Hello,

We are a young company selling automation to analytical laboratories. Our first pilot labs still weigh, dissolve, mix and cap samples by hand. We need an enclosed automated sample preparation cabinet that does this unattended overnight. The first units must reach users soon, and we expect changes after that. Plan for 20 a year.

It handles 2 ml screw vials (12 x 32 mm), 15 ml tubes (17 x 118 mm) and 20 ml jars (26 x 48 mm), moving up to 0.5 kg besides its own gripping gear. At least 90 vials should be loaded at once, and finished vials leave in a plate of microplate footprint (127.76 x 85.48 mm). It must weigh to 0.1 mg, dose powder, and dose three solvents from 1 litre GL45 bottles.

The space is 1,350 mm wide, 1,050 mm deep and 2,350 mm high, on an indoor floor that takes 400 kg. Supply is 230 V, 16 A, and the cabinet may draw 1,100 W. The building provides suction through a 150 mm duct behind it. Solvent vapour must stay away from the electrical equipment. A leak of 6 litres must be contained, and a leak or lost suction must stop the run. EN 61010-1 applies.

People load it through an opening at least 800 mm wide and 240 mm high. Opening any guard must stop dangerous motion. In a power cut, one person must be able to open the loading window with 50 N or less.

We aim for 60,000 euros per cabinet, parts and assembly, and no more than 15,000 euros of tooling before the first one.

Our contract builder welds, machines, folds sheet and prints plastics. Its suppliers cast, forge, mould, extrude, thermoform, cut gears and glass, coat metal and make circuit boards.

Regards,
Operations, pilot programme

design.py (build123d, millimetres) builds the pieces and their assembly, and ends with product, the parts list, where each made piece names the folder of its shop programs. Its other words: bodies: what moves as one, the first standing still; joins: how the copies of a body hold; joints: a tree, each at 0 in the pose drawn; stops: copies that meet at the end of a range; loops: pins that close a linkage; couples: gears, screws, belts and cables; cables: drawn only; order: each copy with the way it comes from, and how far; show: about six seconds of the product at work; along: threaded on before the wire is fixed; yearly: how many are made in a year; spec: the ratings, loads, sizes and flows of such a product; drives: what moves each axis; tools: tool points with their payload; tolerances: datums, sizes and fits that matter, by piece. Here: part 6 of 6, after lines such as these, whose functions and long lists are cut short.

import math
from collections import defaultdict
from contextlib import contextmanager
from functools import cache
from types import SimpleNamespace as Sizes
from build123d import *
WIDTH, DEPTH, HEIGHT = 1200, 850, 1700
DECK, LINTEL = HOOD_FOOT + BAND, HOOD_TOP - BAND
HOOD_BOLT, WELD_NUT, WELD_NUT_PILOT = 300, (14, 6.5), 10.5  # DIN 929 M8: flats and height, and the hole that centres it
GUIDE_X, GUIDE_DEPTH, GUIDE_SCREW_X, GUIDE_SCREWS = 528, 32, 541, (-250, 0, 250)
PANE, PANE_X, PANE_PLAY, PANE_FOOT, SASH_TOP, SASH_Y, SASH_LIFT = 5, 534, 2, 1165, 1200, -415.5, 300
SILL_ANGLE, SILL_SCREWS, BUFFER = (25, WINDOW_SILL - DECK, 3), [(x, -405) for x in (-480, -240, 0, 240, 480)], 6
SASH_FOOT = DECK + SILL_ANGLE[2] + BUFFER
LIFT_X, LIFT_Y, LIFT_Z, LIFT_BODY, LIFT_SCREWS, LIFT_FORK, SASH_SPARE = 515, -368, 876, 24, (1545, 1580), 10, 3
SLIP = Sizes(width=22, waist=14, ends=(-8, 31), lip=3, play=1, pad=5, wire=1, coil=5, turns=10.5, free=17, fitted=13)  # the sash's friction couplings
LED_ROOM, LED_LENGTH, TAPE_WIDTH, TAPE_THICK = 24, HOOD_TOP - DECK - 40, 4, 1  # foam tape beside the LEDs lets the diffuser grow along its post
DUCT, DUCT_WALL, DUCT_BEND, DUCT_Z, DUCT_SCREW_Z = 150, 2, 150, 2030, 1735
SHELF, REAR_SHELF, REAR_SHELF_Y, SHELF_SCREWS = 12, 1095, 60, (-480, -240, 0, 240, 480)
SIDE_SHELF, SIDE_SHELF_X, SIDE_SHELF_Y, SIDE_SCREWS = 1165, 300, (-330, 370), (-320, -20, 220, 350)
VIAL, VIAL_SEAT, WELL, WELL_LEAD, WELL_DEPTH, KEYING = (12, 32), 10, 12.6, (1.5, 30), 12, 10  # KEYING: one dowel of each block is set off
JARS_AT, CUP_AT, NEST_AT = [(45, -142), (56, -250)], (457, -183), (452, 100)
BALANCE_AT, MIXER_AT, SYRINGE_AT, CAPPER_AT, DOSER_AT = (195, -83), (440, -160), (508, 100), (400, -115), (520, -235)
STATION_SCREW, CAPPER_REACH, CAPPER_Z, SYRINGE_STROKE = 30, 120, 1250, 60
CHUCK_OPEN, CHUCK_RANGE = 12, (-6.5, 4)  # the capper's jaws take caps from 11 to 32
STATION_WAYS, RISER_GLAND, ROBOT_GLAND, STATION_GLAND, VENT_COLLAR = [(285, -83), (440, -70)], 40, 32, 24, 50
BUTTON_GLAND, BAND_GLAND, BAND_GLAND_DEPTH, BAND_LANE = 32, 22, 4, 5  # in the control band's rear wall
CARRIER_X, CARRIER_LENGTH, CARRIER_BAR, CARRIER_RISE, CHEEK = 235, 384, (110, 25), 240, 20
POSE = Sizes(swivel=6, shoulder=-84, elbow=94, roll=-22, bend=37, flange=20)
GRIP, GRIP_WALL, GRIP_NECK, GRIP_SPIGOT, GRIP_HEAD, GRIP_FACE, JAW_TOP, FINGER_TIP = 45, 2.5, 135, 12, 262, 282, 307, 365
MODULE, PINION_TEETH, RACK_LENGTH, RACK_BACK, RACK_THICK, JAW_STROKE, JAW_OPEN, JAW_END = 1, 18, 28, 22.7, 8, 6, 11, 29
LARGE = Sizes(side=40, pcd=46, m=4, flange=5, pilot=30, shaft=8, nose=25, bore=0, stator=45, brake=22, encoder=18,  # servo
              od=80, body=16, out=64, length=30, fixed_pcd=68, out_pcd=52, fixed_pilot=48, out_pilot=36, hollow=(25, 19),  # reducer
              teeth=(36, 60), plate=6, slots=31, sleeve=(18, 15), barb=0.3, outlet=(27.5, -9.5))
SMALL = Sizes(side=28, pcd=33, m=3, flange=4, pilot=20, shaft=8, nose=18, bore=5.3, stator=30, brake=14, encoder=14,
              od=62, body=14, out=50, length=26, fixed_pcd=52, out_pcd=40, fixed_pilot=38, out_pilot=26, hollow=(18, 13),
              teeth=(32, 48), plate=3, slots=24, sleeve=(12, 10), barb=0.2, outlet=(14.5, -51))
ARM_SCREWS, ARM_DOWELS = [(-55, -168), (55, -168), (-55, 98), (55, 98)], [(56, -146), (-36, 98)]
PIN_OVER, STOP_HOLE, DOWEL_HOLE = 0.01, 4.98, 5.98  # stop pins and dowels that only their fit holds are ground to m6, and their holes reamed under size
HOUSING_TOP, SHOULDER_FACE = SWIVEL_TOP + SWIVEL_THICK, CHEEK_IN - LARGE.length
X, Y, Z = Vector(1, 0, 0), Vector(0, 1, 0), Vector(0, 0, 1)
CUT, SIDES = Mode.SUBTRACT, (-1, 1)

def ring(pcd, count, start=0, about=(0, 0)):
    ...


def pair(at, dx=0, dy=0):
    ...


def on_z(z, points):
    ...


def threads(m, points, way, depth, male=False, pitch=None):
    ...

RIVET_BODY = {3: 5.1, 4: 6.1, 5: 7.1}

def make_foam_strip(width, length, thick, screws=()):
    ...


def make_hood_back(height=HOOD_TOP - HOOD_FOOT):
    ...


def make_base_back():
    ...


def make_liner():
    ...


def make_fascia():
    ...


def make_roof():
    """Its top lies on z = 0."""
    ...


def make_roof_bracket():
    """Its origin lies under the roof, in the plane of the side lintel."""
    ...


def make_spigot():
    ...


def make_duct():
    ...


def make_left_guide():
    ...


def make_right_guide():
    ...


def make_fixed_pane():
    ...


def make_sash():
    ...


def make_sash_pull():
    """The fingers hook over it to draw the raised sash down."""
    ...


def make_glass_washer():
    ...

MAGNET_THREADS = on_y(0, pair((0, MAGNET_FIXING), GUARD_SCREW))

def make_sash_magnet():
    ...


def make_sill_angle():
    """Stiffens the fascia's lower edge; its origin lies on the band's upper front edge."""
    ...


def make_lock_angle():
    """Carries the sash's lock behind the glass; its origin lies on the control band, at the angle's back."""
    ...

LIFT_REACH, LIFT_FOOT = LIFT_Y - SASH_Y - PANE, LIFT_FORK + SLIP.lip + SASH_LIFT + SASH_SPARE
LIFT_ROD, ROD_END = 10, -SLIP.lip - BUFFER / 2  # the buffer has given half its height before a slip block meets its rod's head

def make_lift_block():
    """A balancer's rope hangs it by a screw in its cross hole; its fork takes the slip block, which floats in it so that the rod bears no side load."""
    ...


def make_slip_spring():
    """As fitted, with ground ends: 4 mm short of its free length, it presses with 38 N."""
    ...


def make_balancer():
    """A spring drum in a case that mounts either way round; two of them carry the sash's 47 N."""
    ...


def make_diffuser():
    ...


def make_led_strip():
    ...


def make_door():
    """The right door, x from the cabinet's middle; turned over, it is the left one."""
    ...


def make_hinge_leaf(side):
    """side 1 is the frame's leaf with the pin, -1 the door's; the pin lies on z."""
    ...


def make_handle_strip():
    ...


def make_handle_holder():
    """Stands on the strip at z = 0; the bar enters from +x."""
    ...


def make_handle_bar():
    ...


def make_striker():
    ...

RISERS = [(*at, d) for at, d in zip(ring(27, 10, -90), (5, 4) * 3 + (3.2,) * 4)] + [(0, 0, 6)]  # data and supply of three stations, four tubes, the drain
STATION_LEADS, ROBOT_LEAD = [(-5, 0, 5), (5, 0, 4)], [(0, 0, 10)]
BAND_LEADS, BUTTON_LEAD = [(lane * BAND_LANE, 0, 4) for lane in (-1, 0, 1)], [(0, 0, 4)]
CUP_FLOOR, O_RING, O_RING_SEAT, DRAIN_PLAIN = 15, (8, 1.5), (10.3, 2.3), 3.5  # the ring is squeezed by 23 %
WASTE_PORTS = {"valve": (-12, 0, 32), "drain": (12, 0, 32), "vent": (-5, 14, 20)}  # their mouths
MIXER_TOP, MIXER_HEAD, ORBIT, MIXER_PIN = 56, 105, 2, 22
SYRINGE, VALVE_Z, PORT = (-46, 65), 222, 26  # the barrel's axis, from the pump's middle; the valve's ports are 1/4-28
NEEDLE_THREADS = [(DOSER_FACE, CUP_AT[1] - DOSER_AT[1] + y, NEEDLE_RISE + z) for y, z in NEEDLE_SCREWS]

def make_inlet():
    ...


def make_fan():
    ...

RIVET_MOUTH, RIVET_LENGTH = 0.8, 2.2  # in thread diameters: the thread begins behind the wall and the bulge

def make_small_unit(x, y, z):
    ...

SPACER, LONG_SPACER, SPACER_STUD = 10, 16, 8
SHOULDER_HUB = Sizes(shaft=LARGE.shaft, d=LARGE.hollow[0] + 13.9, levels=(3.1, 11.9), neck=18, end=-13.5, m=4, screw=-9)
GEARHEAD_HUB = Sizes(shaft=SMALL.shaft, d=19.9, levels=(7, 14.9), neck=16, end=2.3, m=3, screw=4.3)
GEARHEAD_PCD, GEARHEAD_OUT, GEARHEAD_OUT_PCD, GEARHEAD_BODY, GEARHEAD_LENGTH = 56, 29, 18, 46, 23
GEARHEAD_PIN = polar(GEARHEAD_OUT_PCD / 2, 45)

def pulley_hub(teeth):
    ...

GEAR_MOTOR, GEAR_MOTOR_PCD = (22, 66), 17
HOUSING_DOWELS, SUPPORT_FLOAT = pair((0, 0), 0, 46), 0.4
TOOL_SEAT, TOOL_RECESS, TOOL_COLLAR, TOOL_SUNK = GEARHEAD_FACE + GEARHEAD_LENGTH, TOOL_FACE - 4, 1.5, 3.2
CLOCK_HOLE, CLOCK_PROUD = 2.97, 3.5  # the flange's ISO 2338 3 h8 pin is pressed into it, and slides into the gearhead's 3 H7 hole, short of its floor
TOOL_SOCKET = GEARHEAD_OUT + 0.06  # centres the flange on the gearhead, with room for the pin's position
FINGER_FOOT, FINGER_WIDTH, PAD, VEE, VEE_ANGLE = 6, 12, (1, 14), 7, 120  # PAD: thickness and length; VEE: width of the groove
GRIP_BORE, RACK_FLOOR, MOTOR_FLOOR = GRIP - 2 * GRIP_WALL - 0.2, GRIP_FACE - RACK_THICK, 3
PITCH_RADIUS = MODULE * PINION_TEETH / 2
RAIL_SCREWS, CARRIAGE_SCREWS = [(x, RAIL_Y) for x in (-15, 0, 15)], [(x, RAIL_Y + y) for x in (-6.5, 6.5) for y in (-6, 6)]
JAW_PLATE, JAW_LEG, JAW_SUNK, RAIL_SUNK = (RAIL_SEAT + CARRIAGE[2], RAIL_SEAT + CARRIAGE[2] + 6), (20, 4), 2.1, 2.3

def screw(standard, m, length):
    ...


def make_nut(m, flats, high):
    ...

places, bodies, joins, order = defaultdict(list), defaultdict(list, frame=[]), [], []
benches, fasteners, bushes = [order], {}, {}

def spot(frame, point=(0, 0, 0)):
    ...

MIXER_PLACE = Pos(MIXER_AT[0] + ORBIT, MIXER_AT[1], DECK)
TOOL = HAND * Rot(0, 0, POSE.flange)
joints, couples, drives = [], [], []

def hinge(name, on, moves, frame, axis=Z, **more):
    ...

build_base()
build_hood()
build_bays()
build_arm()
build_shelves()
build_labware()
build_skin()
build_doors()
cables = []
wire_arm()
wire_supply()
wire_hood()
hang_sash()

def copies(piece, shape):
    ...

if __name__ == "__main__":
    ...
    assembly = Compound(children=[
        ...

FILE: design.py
        *copies("Slip spring", make_slip_spring()),  # Slip spring
        *copies("Sash balancer", make_balancer()),  # Sash balancer
        *copies("Lock angle", make_lock_angle()),  # Lock angle
        *copies("Sash", make_sash()),  # Sash
        *copies("Lift block", make_lift_block()),  # Lift block
        *copies("Sash pull", make_sash_pull()),  # Sash pull
        *copies("Sash magnet", make_sash_magnet()),  # Sash magnet
        *copies("Glass washer", make_glass_washer()),  # Glass washer
        *copies("Left guide", make_left_guide()),  # Left guide
        *copies("Right guide", make_right_guide()),  # Right guide
        *copies("Sill angle", make_sill_angle()),  # Sill angle
        *copies("Sash buffer", make_small_unit(2 * GUIDE_X - 10, PANE, BUFFER)),  # Sash buffer
        *copies("Fascia", make_fascia()),  # Fascia
        *copies("Fixed pane", make_fixed_pane()),  # Fixed pane
        *copies("Liner", make_liner()),  # Liner
        *copies("Roof", make_roof()),  # Roof
        *copies("Roof bracket", make_roof_bracket()),  # Roof bracket
        *copies("Spigot", make_spigot()),  # Spigot
        *copies("Duct", make_duct()),  # Duct
        *copies("Hood back", make_hood_back()),  # Hood back
        *copies("Base back", make_base_back()),  # Base back
        *copies("Mains inlet", make_inlet()),  # Mains inlet
        *copies("Nut M4", make_nut(4, 7, 3.2)),  # Nut M4
        *copies("Fan", make_fan()),  # Fan
        *copies("LED strip", make_led_strip()),  # LED strip
        *copies("Diffuser tape", make_foam_strip(TAPE_WIDTH, LED_LENGTH, TAPE_THICK)),  # Diffuser tape
        *copies("Diffuser", make_diffuser()),  # Diffuser
        *copies("Door", make_door()),  # Door
        *copies("Striker", make_striker()),  # Striker
        *copies("Handle strip", make_handle_strip()),  # Handle strip
        *copies("Handle bar", make_handle_bar()),  # Handle bar
        *copies("Handle holder", make_handle_holder()),  # Handle holder
        *copies("Hinge frame leaf", make_hinge_leaf(1)),  # Hinge frame leaf
        *copies("Hinge door leaf", make_hinge_leaf(-1)),  # Hinge door leaf
        *copies("Nut M5", make_nut(5, 8, 4.7)),  # Nut M5
        *copies("Button screw M3x8", screw("ISO7380", 3, 8)),  # Button screw M3x8
        *copies("Button screw M4x10", screw("ISO7380", 4, 10)),  # Button screw M4x10
        *copies("Button screw M4x12", screw("ISO7380", 4, 12)),  # Button screw M4x12
        *copies("Button screw M4x16", screw("ISO7380", 4, 16)),  # Button screw M4x16
        *copies("Button screw M4x35", screw("ISO7380", 4, 35)),  # Button screw M4x35
        *copies("Button screw M5x12", screw("ISO7380", 5, 12)),  # Button screw M5x12
        *copies("Button screw M5x16", screw("ISO7380", 5, 16)),  # Button screw M5x16
        *copies("Button screw M5x20", screw("ISO7380", 5, 20)),  # Button screw M5x20
        *copies("Cap screw M2x6", screw("ISO4762", 2, 6)),  # Cap screw M2x6
        *copies("Cap screw M3x6", screw("ISO4762", 3, 6)),  # Cap screw M3x6
        *copies("Cap screw M3x8", screw("ISO4762", 3, 8)),  # Cap screw M3x8
        *copies("Cap screw M3x10", screw("ISO4762", 3, 10)),  # Cap screw M3x10
        *copies("Cap screw M3x12", screw("ISO4762", 3, 12)),  # Cap screw M3x12
        *copies("Cap screw M3x20", screw("ISO4762", 3, 20)),  # Cap screw M3x20
        *copies("Cap screw M4x10", screw("ISO4762", 4, 10)),  # Cap screw M4x10
        *copies("Cap screw M4x12", screw("ISO4762", 4, 12)),  # Cap screw M4x12
        *copies("Cap screw M4x16", screw("ISO4762", 4, 16)),  # Cap screw M4x16
        *copies("Cap screw M4x25", screw("ISO4762", 4, 25)),  # Cap screw M4x25
        *copies("Cap screw M5x20", screw("ISO4762", 5, 20)),  # Cap screw M5x20
        *copies("Cap screw M5x25", screw("ISO4762", 5, 25)),  # Cap screw M5x25
        *copies("Cap screw M5x30", screw("ISO4762", 5, 30)),  # Cap screw M5x30
        *copies("Cap screw M5x35", screw("ISO4762", 5, 35)),  # Cap screw M5x35
        *copies("Cap screw M6x12", screw("ISO4762", 6, 12)),  # Cap screw M6x12
        *copies("Cap screw M6x30", screw("ISO4762", 6, 30)),  # Cap screw M6x30
        *copies("Cap screw M8x16", screw("ISO4762", 8, 16)),  # Cap screw M8x16
        *copies("Cap screw M8x20", screw("ISO4762", 8, 20)),  # Cap screw M8x20
        *copies("Flat screw M3x8", screw("ISO10642", 3, 8)),  # Flat screw M3x8
        *copies("Flat screw M3x10", screw("ISO10642", 3, 10)),  # Flat screw M3x10
        *copies("Flat screw M5x16", screw("ISO10642", 5, 16)),  # Flat screw M5x16
        *copies("Flat screw M5x20", screw("ISO10642", 5, 20)),  # Flat screw M5x20
        *copies("Flat screw M5x25", screw("ISO10642", 5, 25)),  # Flat screw M5x25
        *copies("Set screw M3x4", screw("ISO4026", 3, 4)),  # Set screw M3x4
        *copies("Set screw M4x5", screw("ISO4026", 4, 5)),  # Set screw M4x5
        *copies("Set screw M5x6", screw("ISO4026", 5, 6)),  # Set screw M5x6
        *copies("Set screw M8x8", screw("ISO4026", 8, 8)),  # Set screw M8x8
        *copies("Steel button screw M4x12", screw("ISO7380", 4, 12)),  # Steel button screw M4x12
    ])

# ---------------------------------------------------------------- product
TUBE_STEEL, SHEET_STEEL, ALUMINIUM, ACETAL, NYLON = "mild steel S235", "steel DC01", "aluminium 6061-T6", "acetal (POM)", "PA12"
GREY, WHITE, BLUE, ANODISED, BLACK = "#a9aaa9 paint", "#f1f2f3 paint", "#2b2399 paint", "#777b80 aluminium", "#2c2f33 aluminium"


def made(material, finish, *names):
    return {name: {"folder": name.lower().replace("dark ", "").replace(" ", "_"), "material": material, "finish": finish} for name in names}


def bought(name, finish, grams=None, tapped=None, material=None):
    entry = {"bought": name, "finish": finish, "grams": grams, "threads": tapped, "material": material}
    return {key: value for key, value in entry.items() if value}


def servo_pieces(kind, name, grams):
    return {f"{kind} {part}": bought(name, finish, g) for part, finish, g in zip(("servo", "rotor", "brake", "encoder"), ("black paint", "steel", "steel", "dark red plastic"), grams)}


def hub_thread(hub):
    return threads(hub.m, [(hub.shaft / 2, 0, hub.screw)], X, (hub.neck - hub.shaft) / 2)


def reducer_pieces(kind, s, name, grams, hub=None):
    return {f"{kind} spline": bought(name, "steel", grams[0], threads(s.m, on_z(0, ring(s.fixed_pcd, 6)), Z, 11)),
            f"{kind} flexspline": bought(name, "steel", grams[1], threads(s.m, on_z(s.length, ring(s.out_pcd, 6)), -Z, 8)),
            f"{kind} wave {'hub' if hub else 'generator'}": bought(name, "blackened steel", grams[2], hub and hub_thread(hub))}


def pulley_pieces(kind, s):
    return {f"{kind} {role} pulley": bought(f"timing pulley 2GT, {teeth} teeth, bore {bore}", "aluminium", None, threads(3, [(bore / 2, 0, 7)], X, (pulley_hub(teeth) - bore) / 2), "aluminium")
            for role, teeth, bore in zip(("driver", "driven"), s.teeth, (s.shaft, s.hollow[0]))}


def station_threads(dx, dy):
    return threads(5, on_z(0, pair((0, 0), dx, dy)), Z, 12)


PANEL_THREAD = threads(22, [(0, 0, 0)], -Z, 14, True, 1)
GEARHEAD, GRIP_MOTOR = "strain wave gearbox, size 11, 50:1, with cross-roller bearing", "gear motor 22 mm, 24 V 5 W, 157:1, with encoder"
HINGE, ACTUATOR, STOP = "screw-on hinge 72 x 80", "linear actuator 24 V 7 W, 50 N, stroke 300, steep screw that a pull of 15 N drives back, with end switches and Hall sensor", "emergency stop button 22 mm, 2 NC"
MIXER, PUMP, CAPPER = "vortex mixer with brushless motor 24 V 12 W, 4 mm orbit, head for 12, 17 and 26 mm vessels, parking at its home position", "syringe pump with stepper motor 24 V 20 W, 5 ml, and five-port valve", "rotary capping gripper with servo motors 24 V 30 W, jaw force 35 N"
pieces = {
    **made(TUBE_STEEL, GREY, "Sill rail", "Cross rail", "Door post", "Back post", "Foot plate", "Bolting rail", "Door rail", "Back rail", "Control band", "Deck bearer",
           "Rear band", "Window post", "Slim post", "Shelf rail", "Shelf bearer", "Side band", "Hood pad", "Side lintel", "Lintel", "Rear lintel", "Beam", "Spigot"),
    **made(SHEET_STEEL, GREY, "Floor", "Divider", "Bulkhead", "Base panel", "Vent panel", "Fascia", "Liner", "Roof", "Roof bracket", "Hood back", "Base back"),
    **made("galvanised steel DX51D", "zinc steel", "Gear plate"),
    **made("HDPE", "black plastic", "Spill tray"),
    **made(ALUMINIUM, ANODISED, "Deck", "Rear shelf", "Side shelf", "Tube block", "Well block", "Capper column", "Plate nest", "Pillar"),
    **made(ALUMINIUM, "aluminium", "Carrier cheek", "Base bar", "Neck bar", "Carrier back", "Arm plate", "Lift block", "Handle strip", "Handle bar", "Handle holder",
           "Motor post", "Roll flange", "Journal", "Gripper tube", "Jaw", "Rinse cup", "Jar nest", "Vial stand", "Hatch", "Sill angle", "Large motor plate",
           "Small motor plate", "Sash pull", "Lock angle"),
    **made(ALUMINIUM, BLACK, "Dark well block", "Tool flange", "Gripper adapter", "Gripper head", "Keeper", "Finger", "Needle arm"),
    **made(ALUMINIUM, WHITE, "Arm base", "Swivel flange", "Shoulder housing", "Upper arm", "Side support", "Roll housing", "Wrist ring"),
    **made("aluminium A356", WHITE, "Elbow", "Forearm", "Hand"),
    **made(NYLON, WHITE, "Motor shell", "Shoulder shell"),
    **made(NYLON, "white plastic", "Belt guard", "Bend guard"),
    **made(NYLON, BLUE, "Shoulder cap", "Upper arm cover", "Support cover", "Elbow cover", "Forearm cover", "Hand cover"),
    **made(ACETAL, "white plastic", "Large sleeve", "Small sleeve", "Tool sleeve", "Crossing tube"),
    **made(ACETAL, "black plastic", "Left guide", "Right guide", "Slip block", "Slip pad"),
    **made(ACETAL, "#6f7377 plastic", "Vial rack"),
    **made("PC", "#2c3236 clear", "Door"),
    **made("acrylic", "#10f010 plastic", "Diffuser"),
    **made("steel C45", "blackened steel", "Pinion", "Rack"),
    **made("FR4", "green plastic", "Switching board", "Gripper board"),
    **fasteners,
    **bushes,
    **{f"Rivet nut M{m}": bought(f"blind rivet nut M{m}, steel, flush", "zinc steel", None, threads(m, [(0, 0, -RIVET_MOUTH * m)], -Z, (RIVET_LENGTH - RIVET_MOUTH) * m), "steel") for m in RIVET_BODY},
    "Weld nut M8": bought("hexagon weld nut DIN 929 M8", "steel", None, threads(8, [(0, 0, 0)], Z, WELD_NUT[1]), "steel"),
    "Earth lug": bought("ring lug M5 with toothed lock washer", "brass", 1),
    "Cable clip": bought("rubber-lined P-clip 10", "black rubber", 8),
    "Fan": bought("fan 120 x 25, 24 V 4 W, with filter mat", "black plastic", 160),  # its blades aren't drawn
    "Sash": bought("toughened glass 5 mm, cut to size and drilled, with two finger grips, polished edges", "clear", material="glass"),
    "Fixed pane": bought("toughened glass 5 mm, cut to size, polished edges", "clear", material="glass"),
    "Finger pad": bought("self-adhesive rubber pad 14 x 13 x 1", "black rubber", material="rubber FKM"),
    "Sash buffer": bought("self-adhesive sponge rubber strip 5 x 6", "black rubber", material="rubber EPDM"),
    "Sash balancer": bought("constant-force spring balancer 23 N, travel 500, with 1.5 mm stainless rope", "black plastic", 180),
    "Slip spring": bought(f"compression spring DIN 2098, wire {SLIP.wire}, mean diameter {SLIP.coil}, free length {SLIP.free}, 9.6 N/mm", "steel", material="spring steel"),
    "Sash magnet": bought("coded magnet striker for the guard lock, with threads in its side", "#6a70a0 plastic", 40, threads(4, MAGNET_THREADS, Y, 8)),
    "Glass washer": bought("shoulder washer for M4, 6 mm hole", "white plastic", material="PA6"),
    "Shim": bought("spacer washer 5.5 x 15 x 3", "zinc steel", material="steel"),
    "Shoulder screw": bought("pan head screw with shoulder, DIN 923 M5 x 4", "stainless steel", None, threads(5, [(0, 0, 0)], -Z, 7, True), "stainless steel 304"),
    **{piece: bought(f"self-adhesive closed-cell foam strip {size}", "black rubber", material="foam")
       for piece, size in (("Panel seal", "24 x 2"), ("Divider seal", "30 x 3"), ("Bulkhead seal", "20 x 4"), ("Band seal", "20 x 3, and 20 x 7 under the band"))},
    "Deck seal": bought("sealing profile 8 x 14, cut to length and bonded at the corners", "#55585c rubber", material="rubber FKM"),
    **{piece: bought(f"slit sealing grommet {d}, {len(leads)}-hole", "#55585c rubber", material="rubber FKM")
       for piece, d, leads in (("Station gland", STATION_GLAND, STATION_LEADS), ("Riser gland", RISER_GLAND, RISERS), ("Robot gland", ROBOT_GLAND, ROBOT_LEAD),
                               ("Band gland", BAND_GLAND, BAND_LEADS), ("Button gland", BUTTON_GLAND, BUTTON_LEAD))},
    "Bay seal": bought("self-adhesive closed-cell foam strip 20 x 6, cut to length and bonded at the corners", "#a9aaa9 rubber", material="foam"),
    "Band plug": bought("two-part polyurethane resin for sealing ducts, closed-cell", "#c9c08a plastic", 30, material="polyurethane resin"),
    "Cable entry": bought("split cable entry frame with sealing inserts for 24 leads", "black plastic", 90),
    "Vent collar": bought("push-in pipe socket 50", "#55585c plastic", material="PP"),
    "Drain fitting": bought("hollow screw M8 with plain shank and gland for 6 mm tube", "stainless steel", None,
                            threads(8, [(0, 0, SHELF + DRAIN_PLAIN)], Z, CUP_FLOOR - DRAIN_PLAIN, True), "stainless steel 316"),
    "Drain seal": bought("O-ring 8 x 1.5", "black rubber", material="rubber FKM"),
    "Needle": bought("dispensing needle 1.6 x 0.8 with M6 bulkhead fitting for 3.2 mm tube", "stainless steel", 3, threads(6, [(0, 0, 0)], -Z, 6, True), "stainless steel 316"),
    "Earth stud": bought("press-in earth stud M5 with toothed lock washer, ring lug and nut", "brass", 6),
    **servo_pieces("Large", "brushless servo motor 40 mm, 48 V 150 W, 0.066 N m/A, 0.48 N m at 3000 rpm, 6000 rpm at most, with 24 V brake and battery-free multi-turn encoder", (300, 90, 150, 40)),
    **servo_pieces("Small", "hollow-shaft brushless servo motor 28 mm, 48 V 75 W, 0.095 N m at 7500 rpm, with 24 V brake and battery-free multi-turn encoder", (105, 30, 45, 15)),
    "Large drive": bought("two-axis servo drive 48 V, 2 x 8 A, 18 A peak, CANopen, with safe torque off and brake outputs", "green plastic", 35),
    "Small drive": bought("two-axis servo drive 48 V, 2 x 2 A, 6 A peak, CANopen, with safe torque off, brake outputs and a 24 V tool port", "green plastic", 20),
    "Power plug": bought("keyed plug with latch, 3 poles at 3.5 pitch, 60 V 15 A, 30 A peak", "yellow plastic", 2),
    "Small power plug": bought("keyed plug with latch, 3 poles at 2.5 pitch, 60 V 8 A", "yellow plastic", 1),
    "Signal plug": bought("keyed plug with latch, 6 poles at 1.25 pitch, 50 V 2 A", "white plastic", 0.5),
    **{piece: bought("cable tie 71 x 1.8", "black plastic", material="PA6") for piece in ("Cable tie", "Short cable tie")},
    "Lead clip": bought("P-clip 4 for M3", "black plastic", material="PA6"),
    "Rotor liner": bought("needle tube, 7 gauge, cut to 100, ends rounded", "stainless steel", material="stainless steel 304"),
    "Jaw rail": bought("miniature guide rail MGN7, 44 long", "stainless steel", 10),
    "Jaw carriage": bought("miniature guide carriage MGN7H", "stainless steel", 15, threads(2, on_z(JAW_PLATE[0], CARRIAGE_SCREWS), -Z, 2.5)),
    "Air sensor": bought("air flow switch 24 V, with probe and NPN open-collector output", "black plastic", 30),
    **reducer_pieces("Large", LARGE, "hollow-shaft strain wave reducer, size 17, 50:1, with cross-roller bearing and lip seals", (250, 220, 90)),
    **reducer_pieces("Shoulder", LARGE, "strain wave reducer, size 17, 100:1, with cross-roller bearing and lip seals", (250, 220, 80), SHOULDER_HUB),
    **reducer_pieces("Small", SMALL, "hollow-shaft strain wave reducer, size 14, 50:1, with cross-roller bearing and lip seals", (140, 120, 50)),
    **pulley_pieces("Large", LARGE),
    **pulley_pieces("Small", SMALL),
    "Gearhead": bought(GEARHEAD, "steel", 110, threads(3, on_z(0, ring(SMALL.pcd, 2, 45)), Z, 8)),
    "Gearhead output": bought(GEARHEAD, "steel", 45, threads(3, on_z(GEARHEAD_LENGTH, ring(GEARHEAD_OUT_PCD, 4)), -Z, 6.5)),
    "Gearhead wave hub": bought(GEARHEAD, "blackened steel", 20, hub_thread(GEARHEAD_HUB)),
    "Long belt": bought("timing belt 2GT 340 x 6", "black rubber", 3, material="rubber"),
    "Roll belt": bought("timing belt 2GT 140 x 6", "black rubber", 1, material="rubber"),
    "Bend belt": bought("timing belt 2GT 240 x 6", "black rubber", 2, material="rubber"),
    "Bearing inner ring": {"bought": "BEARING 6804"},
    "Bearing outer ring": {"bought": "BEARING 6804"},
    "Lip seal": bought("lip seal 32 x 42 x 4", "black rubber", 3, material="rubber NBR"),
    "Gear motor": bought(GRIP_MOTOR, "steel", 80, threads(2, on_z(0, ring(GEAR_MOTOR_PCD, 2, 90)), -Z, 4)),
    "Gear motor shaft": bought(GRIP_MOTOR, "steel", 6),
    "Arm socket": bought("keyed round socket, 8 poles, 63 V 12 A, M20 x 1.5", "nickel", 60, threads(20, [(0, 0, 0)], -Z, 8, True, 1.5)),
    "Foot": bought("levelling foot M12, 76 across", "stainless steel", 380, threads(12, [(0, 0, 24)], Z, 56, True)),
    "Hinge frame leaf": bought(HINGE, "chrome", 110, material="zinc"),
    "Hinge door leaf": bought(HINGE, "chrome", 100, material="zinc"),
    "Door lock": bought("magnetic guard lock with coded safety switch, 24 V 6 W", "#6a70a0 plastic", 350),
    "Striker": bought("coded magnet striker for the guard lock", "#6a70a0 plastic", 60),
    "Duct": bought("duct bend 150, 90 degrees, with straight ends", "#3c3b39 plastic", 600, material="PP"),
    "LED strip": bought("LED strip, green, 24 V 7 W", "white plastic", 30),
    "Diffuser tape": bought(f"double-sided acrylic foam tape {TAPE_WIDTH} x {TAPE_THICK}", "clear", material="foam"),
    "Push button": bought("push button 22 mm, 24 V", "stainless steel", 45, PANEL_THREAD),
    "Key switch": bought("key switch 22 mm, 24 V", "black plastic", 60, PANEL_THREAD),
    "Stop button": bought(STOP, "#f03030 plastic", 60, PANEL_THREAD),
    "Stop collar": bought(STOP, "yellow plastic", 6),
    "Ring nut": bought("ring nut M22 x 1", "black plastic", 3, threads(22, [(0, 0, 0)], Z, 7, False, 1)),
    "Sash actuator": bought(ACTUATOR, "#3a3d40 aluminium", 550),
    "Actuator rod": bought(ACTUATOR, "blackened steel", 150, threads(5, [(0, 0, ROD_END)], Z, 11)),
    "Balance": bought("weighing module 24 V 5 W, 220 g x 0.1 mg, with draught shield", "#b4b7b7 paint", 2200, station_threads(STATION_SCREW, 0)),
    "Mixer": bought(MIXER, "#5d6064 paint", 1500, station_threads(STATION_SCREW, 0)),
    "Mixer crank": bought(MIXER, "steel", 35),
    "Mixer cup": bought(MIXER, "#74777b plastic", 120),
    "Syringe pump": bought(PUMP, "#6d7274 paint", 2200, station_threads(0, STATION_SCREW)),
    "Plunger": bought(PUMP, "stainless steel", 60),
    "Capper": bought(CAPPER, "#35383b paint", 1100),
    "Capper chuck": bought(CAPPER, "aluminium", 180),
    "Capper jaw": bought(CAPPER, "aluminium", 35),  # its serrations aren't drawn
    "Powder doser": bought("powder dosing unit 24 V 10 W", "#6d7274 paint", 1800, station_threads(0, STATION_SCREW) + threads(4, NEEDLE_THREADS, X, 8)),
    "Dosing pump": bought("diaphragm priming pump 24 V 8 W, PTFE, with check valves", "black plastic", 350),
    "PC": bought("tower PC 230 V 300 W", "#a9b3b8 paint", 9000),
    "Robot controller": bought("six-axis robot controller 230 V 500 W, with 48 V and 24 V bus supply and two-channel safety input", "dark grey paint", 10000),
    "Mains inlet": bought("mains inlet C20 with filter, fuse and isolator switch, 230 V 16 A", "black plastic", 220),
    "DIN rail": bought("top-hat rail 35 x 7.5", "zinc steel", 150),
    "Terminals": bought("terminal blocks 2.5 mm2, L N PE, and 24 V with a fuse for each branch", "grey plastic", 120),
    "Breaker": bought("circuit breaker with residual-current trip, 230 V 16 A", "white plastic", 220),
    "Contactor": bought("safety contactor, 4 poles, 12 A, coil 24 V", "grey plastic", 350),
    "Safety relay": bought("two-channel safety relay 24 V, with outputs for stop and for guards", "yellow plastic", 200),
    "Power supply": bought("power supply 230 V to 24 V, 240 W", "aluminium", 900),
    "Network switch": bought("network switch 24 V 5 W, 8 ports", "dark blue paint", 350),
    "Station fuses": bought("five fuse terminals 24 V, 1 to 4 A slow, with their 0 V terminals", "grey plastic", 90),
    "Leak sensor": bought("leak sensor 24 V, with NPN open-collector output", "black plastic", 20),
    **{piece: bought(f"hexagon spacer M3 x {length}, male and female", "brass", 2, threads(3, [(0, 0, 0)], -Z, SPACER_STUD, True) + threads(3, [(0, 0, length)], -Z, 7))
       for piece, length in (("Spacer", SPACER), ("Long spacer", LONG_SPACER))},
    "Bottle": bought("laboratory bottle 1 l, GL45", "#6c7478 plastic", 130, threads(45, [(0, 0, CARRIER_RISE)], -Z, 22, True, 4), "HDPE"),
    "Bottle cap": bought("GL45 cap with a 1/4-28 fitting, dip tube and vent valve", "white plastic", 30, threads(45, [(0, 0, 0)], -Z, 22, False, 4), "PP"),
    "Waste cap": bought("GL45 waste cap with a 1/4-28 fitting and two glands for 6 mm tube", "white plastic", 35, threads(45, [(0, 0, 0)], -Z, 22, False, 4), "PP"),
    "Vial": bought("screw vial 2 ml, 12 x 32, 10-425", "clear", 2.5, threads(10, [(0, 0, VIAL[1])], -Z, 5.5, True, 1), "glass"),
    "Vial cap": bought("vial screw cap 10-425", "#3329b0 plastic", 0.4, threads(10, [(0, 0, 0)], -Z, 5.5, False, 1), "PP"),
    "Tube": bought("sample tube 15 ml, 17 x 118", "clear", 5, threads(17, [(0, 0, 118)], -Z, 8.5, True, 3), "PP"),
    "Tube cap": bought("sample tube cap", "#1f8a2a plastic", 1.5, threads(17, [(0, 0, 0)], -Z, 8.5, False, 3), "PP"),
    "Jar": bought("sample jar 20 ml", "clear", 14, threads(22, [(0, 0, 48)], -Z, 12.5, True, 3), "glass"),
    "Jar cap": bought("sample jar cap", "#2f8fd8 plastic", 3, threads(22, [(0, 0, 0)], -Z, 12.5, False, 3), "PP"),
    "Microplate": {**bought("vial plate for 24 vials of 12 mm, microplate footprint", "#8a8d90 plastic", 45, material="PS"), "prop": True},
    "Dowel": {"bought": "ISO2338 6x18"},
    **{f"Dowel {size}": {"bought": f"ISO2338 {size}"} for size in ("3x8", "6x10")},
    **{f"Dowel {size}": bought(f"hardened dowel pin ISO 8734 A, {size}, m6", "steel", material="steel") for size in ("5x10", "6x28")},  # the stop pins of axes 2 to 5
    "Tapping screw": {"bought": "TAPPING 2.9x9.5"},
    **{f"Nut M{m}": {"bought": f"ISO4032 M{m}"} for m in (4, 5, 12)},
}

hinge("grip", "gripper", "pinion", TOOL * Pos(0, 0, RACK_FLOOR), range=[s * math.degrees(JAW_STROKE / PITCH_RADIUS) for s in SIDES])
hinge("mixer", "frame", "mixer crank", Pos(*MIXER_AT, DECK + MIXER_TOP - 8))
hinge("orbit", "mixer crank", "mixer cup", MIXER_PLACE * Pos(0, 0, MIXER_TOP - 4))
hinge("capper", "frame", "capper chuck", Pos(*CAPPER_AT, CAPPER_Z + 12))
LIFTS, CHUCK_JAWS = {"left lift": "left rod", "right lift": "right rod"}, {"rear chuck jaw": Y, "front chuck jaw": -Y}
joints += [{"name": "sash", "type": "slide", "on": "left rod", "moves": "sash", "at": (0, SASH_Y, SASH_FOOT), "axis": Z, "range": [0, SASH_LIFT + SASH_SPARE],
            "holds_by": ["Slip pad-1", "Actuator rod-1"]},  # a hand slides it up the rods, and it stays where it is left
           *[{"name": lift, "type": "slide", "on": "frame", "moves": rod, "at": (s * LIFT_X, LIFT_Y, LIFT_Z + LIFT_FOOT), "axis": Z, "range": [0, SASH_LIFT],
              **({"after": {"left lift": SASH_LIFT}} if s > 0 else {})} for s, (lift, rod) in zip(SIDES, LIFTS.items())],
           *[{"name": jaw, "type": "slide", "on": "capper chuck", "moves": jaw, "at": Vector(*CAPPER_AT, CAPPER_Z - 4) + way * CHUCK_OPEN, "axis": way, "range": list(CHUCK_RANGE)} for jaw, way in CHUCK_JAWS.items()],
           {"name": "syringe", "type": "slide", "on": "frame", "moves": "plunger", "at": (SYRINGE_AT[0] + SYRINGE[0], SYRINGE_AT[1] + SYRINGE[1], SIDE_SHELF + 118), "axis": Z, "range": [0, SYRINGE_STROKE]}]
couples += [{"follows": jaw, "drive": "grip", "ratio": -math.radians(PITCH_RADIUS), "between": [f"Rack-{k + 1}", "Pinion-1"]} for k, jaw in enumerate(("left jaw", "right jaw"))]
drives += [{"joint": "grip", "by": ["Gear motor-1", "Gear motor shaft-1"], "rated": 0.7, "peak": 0.7, "speed": 250},  # its bridge holds it to the rated current
           # The actuators are kept level by their Hall counts. Without power their drag holds the balanced sash, and a pull of 30 N shuts it.
           *[{"joint": lift, "by": [f"Sash actuator-{k + 1}", f"Actuator rod-{k + 1}"], "rated": 50, "peak": 50, "speed": 40} for k, lift in enumerate(LIFTS)],
           *[{"joint": jaw, "by": ["Capper chuck-1", f"Capper jaw-{k + 1}"], "rated": 35, "peak": 35, "speed": 30} for k, jaw in enumerate(CHUCK_JAWS)],
           {"joint": "syringe", "by": ["Syringe pump-1", "Plunger-1"], "rated": 60, "peak": 90, "speed": 50},
           {"joint": "mixer", "by": ["Mixer-1", "Mixer cup-1"], "rated": 0.04, "peak": 0.1, "speed": 12000},
           {"joint": "capper", "by": ["Capper-1", "Capper chuck-1"], "rated": 0.5, "peak": 1.5, "speed": 1500}]  # it is set to tighten a vial's cap to 0.18 N m
stops = [{"joint": "sash", "at": 0, "between": ["Sash-1", "Sash buffer-1"]}, {"joint": "sash", "at": SASH_LIFT + SASH_SPARE, "between": ["Slip block-1", "Sash actuator-1"]},
         *[{"joint": lift, "at": end, "between": [f"Actuator rod-{k + 1}", f"Sash actuator-{k + 1}"]} for k, lift in enumerate(LIFTS) for end in (0, SASH_LIFT)],
         *[{"joint": jaw, "at": end, "between": [f"Capper jaw-{k + 1}", "Capper chuck-1"]} for k, jaw in enumerate(CHUCK_JAWS) for end in CHUCK_RANGE],
         *[{"joint": "syringe", "at": end, "between": ["Plunger-1", "Syringe pump-1"]} for end in (0, SYRINGE_STROKE)],
         *[{"joint": jaw, "at": s * JAW_STROKE, "between": [f"Rack-{k + 1}", "Gripper head-1"]} for k, jaw in enumerate(("left jaw", "right jaw")) for s in SIDES],
         *[stop for k, door in enumerate(("left door", "right door")) for stop in (
             {"joint": door, "at": 0, "between": [f"Striker-{k + 1}", f"Door lock-{k + 1}"]},
             {"joint": door, "at": 180, "between": [f"Hinge door leaf-{2 * k + 1}", f"Hinge frame leaf-{2 * k + 1}"]})]]


def reach(seconds, *angles, **others):
    """A move of the arm to these six angles, which count from the arm hanging straight."""
    return {"move": {**{name: round(angle - start, 1) for (name, start), angle in zip(vars(POSE).items(), angles)}, **others}, "seconds": seconds}


OVER_RACK, BESIDE_RACK, GRIP_OPEN, GRIP_SHUT = (65, -83.2, 35.3, 0, 47.9, 25), (65, -83, 75, 0, -50, 25), 20, 30
BESIDE_SHIELD, OVER_SHIELD, IN_SHIELD = (126.7, -5.8, 133.2, 0, -115.4, 0), (113.8, -8.4, 135.4, 0, -115, 0), (113, -8.9, 128.3, 0, -114.4, 0)
show = [reach(0.35, 35, -80, 136, 0, -80, 20), reach(0.3, *BESIDE_RACK), reach(0.35, *OVER_RACK, grip=GRIP_OPEN),
        reach(0.2, 65, -74.1, 23.4, 0, 50.7, 25), {"move": {"grip": GRIP_SHUT}, "seconds": 0.15}, reach(0.2, *OVER_RACK),
        reach(0.35, *BESIDE_RACK), reach(0.35, 5, -65, 133, 0, -112, 10), reach(0.75, 151, -10, 128, -20, -120, 1), reach(0.2, *BESIDE_SHIELD),
        reach(0.15, *OVER_SHIELD), reach(0.15, *IN_SHIELD), reach(0.2, 113.1, -10.6, 118.5, 0, -107.9, 0), {"move": {"grip": GRIP_OPEN}, "seconds": 0.15},
        reach(0.15, *IN_SHIELD), reach(0.15, *OVER_SHIELD), reach(0.15, *BESIDE_SHIELD),
        reach(0.3, 74, -57, 134, -56, -52, 31), reach(0.5, 170, -22, 80, -71, 44, 18), reach(0.25, 138.2, -17.5, 85.4, -103, 39.5, 85.1),
        {"move": {"mixer": 2160, "capper": 720, "syringe": 40, **{jaw: -5.5 for jaw in CHUCK_JAWS}}, "seconds": 1},
        {"move": {lift: 40 for lift in LIFTS}, "seconds": 1}]

product = {
    "name": "Automated sample preparation cabinet",
    "yearly": 20,
    "pieces": pieces,
    "bodies": dict(bodies),
    "joins": joins,
    "joints": joints,
    "stops": stops,
    "loops": [{"between": ["frame", "mixer cup"], "type": "slot", "at": spot(MIXER_PLACE, (MIXER_PIN, 0, MIXER_TOP - 2)), "axis": Z, "along": X}],
    "couples": couples,
    "tolerances": {"Swivel flange": {"features": [{"at": p, "d": 6, "position": 0.02} for p in on_z(HOUSING_TOP - 4, HOUSING_DOWELS)]},  # the dowel holes
                   "Shoulder housing": {"features": [{"at": p, "d": 6, "position": 0.02} for p in on_z(HOUSING_TOP + 4, HOUSING_DOWELS)]},
                   "Tool flange": {"datums": [(TOOL_SOCKET / 2 - 1, 0, TOOL_SEAT), (TOOL_SOCKET / 2, 0, TOOL_SEAT - 1)],
                                   "features": [{"at": (*GEARHEAD_PIN, TOOL_SEAT + 2), "d": CLOCK_HOLE, "position": 0.02}]},
                   "Arm base": {"features": [{"at": p, "d": DOWEL_HOLE, "position": 0.04} for p in on_z(4, ARM_DOWELS)]},
                   "Arm plate": {"features": [{"at": (x, -y, 4), "d": 6.05, "position": 0.08} for x, y in ARM_DOWELS]}},
    "drives": drives,
    "tools": [{"on": "Tool flange-1", "at": spot(TOOL, (0, 0, FINGER_TIP - PAD[1] / 2)), "payload_kg": 0.5}],
    # Rails
    #   230 V AC, 16 A: inlet with isolator, fuse and filter -> breaker -> terminals (3 x 1.5 mm2) -> PC 1.3 A, 24 V supply 1.2 A, robot controller 2.2 A. It stays in the left bay.
    #   Earth: a wire each to the rear panel, the electrical plate, the base frame and the hood frame, and a core of the bus to the arm.
    #     The other panels are bonded by toothed washers under their screws, which aren't drawn
    #   24 V DC, 10 A: supply -> fused terminals -> safety relay and locks 0.95 A, fan 0.2 A, network switch 0.2 A, balance 0.2 A, and through the relay's stop output the switching board 2.3 A.
    #     Through the contactor, and a fuse each: capper 1.25 A (3.75 A peak), syringe pump 0.8 A, mixer 0.5 A, doser 0.4 A.
    #   48 V DC, limited to 9 A (12 A peak), and 24 V, 2 A for logic, brakes and gripper: from the robot controller by the 10 mm cable to the arm's socket.
    #   5 V DC, 0.1 A: a regulator on each board.
    # Drives and sensors
    #   The bus has 8 cores: 48 V, 0 V and earth (0.8 mm2; 0.35 mm2 beyond the upper arm), 24 V, a CAN pair and two channels of safe torque off.
    #   Swivel and shoulder: the drive in the base. Elbow and roll: the drive in the upper arm. Bend and flange: the drive in the forearm.
    #     Phase currents: axes 1 to 3 take 7.3 A rated and 16.3 A peak (0.6 mm2), axes 4 to 6 1.9 A and 5.7 A (0.25 mm2); each lead also has 2 cores for the brake (0.25 A) and 4 for the encoder.
    #     Top speed asks 4375, 5250 and 5833 rpm of axes 1 to 3, at 30, 36 and 40 V of back-EMF, and 7500 rpm of axes 4 and 5, at 39 V. Above 3000 rpm a large servo gives 150 W.
    #     The bus carries the power, not the phase current: 3.7 A for a large servo at 150 W. The controller plans its moves within the bus's limit.
    #   Gripper motor (held to its rated 0.2 A) and its encoder: bridge on the gripper board, fed and steered by the forearm drive's tool port through the 2.5 mm lead.
    #   Sash actuators (0.29 A each): a bridge and a Hall input each on the switching board; they run only while the up or the down button is held and the sash's lock has let go, and stop if 3 mm apart.
    #   Lights (2 x 0.3 A) and pumps (3 x 0.35 A): the switching board's low-side switches; the pumps' supply passes a pole of the contactor.
    #   Start, up and down buttons, leak sensor and air flow switch: inputs of the switching board, which reports to the PC by USB. A leak or a failing draught stops the run.
    #     These inputs are pulled up to 5 V; buttons and sensors only switch them to 0 V.
    #   Balance, mixer, syringe pump, doser and capper carry their own drivers; each has a 5 mm data lead from the network switch and a 4 mm supply lead (2 x 0.75 mm2) from its fuse.
    #   Stop button (two channels), key switch, reset button, and the locks of sash and doors: safety relay. The locks hold until the arm stands still, and let go without power. An open sash or door takes the arm's torque off, closes its brakes
    #     and drops the contactor of the stations' motors and the pumps; controller, network and balance stay on. The stop button cuts the switching board as well;
    #     the sash then stays where it is, and is opened or shut by hand.
    #   The fan blows into the electrical bay whenever the supply is on; the building's extraction draws the air through the hood, and through the deck's collar out of the solvent bay.
    "cables": cables,
    "order": order,
    "show": show,
    "spec": {"grams": 300000, "size": [WIDTH, None, DUCT_Z + DUCT / 2], "volts": 230, "watts": 1100,
             "flows": [{"of": "solvent", "bar": 0, "in": (*CUP_AT, SIDE_SHELF + 30), "out": (*CUP_AT, SIDE_SHELF - SHELF - 10), "bore": 4},
                       {"of": "air", "bar": 0, "bore": 4, **{end: spot(places["Waste cap"][0], WASTE_PORTS[port]) - Z * 2 for end, port in (("in", "drain"), ("out", "vent"))}}]},
}
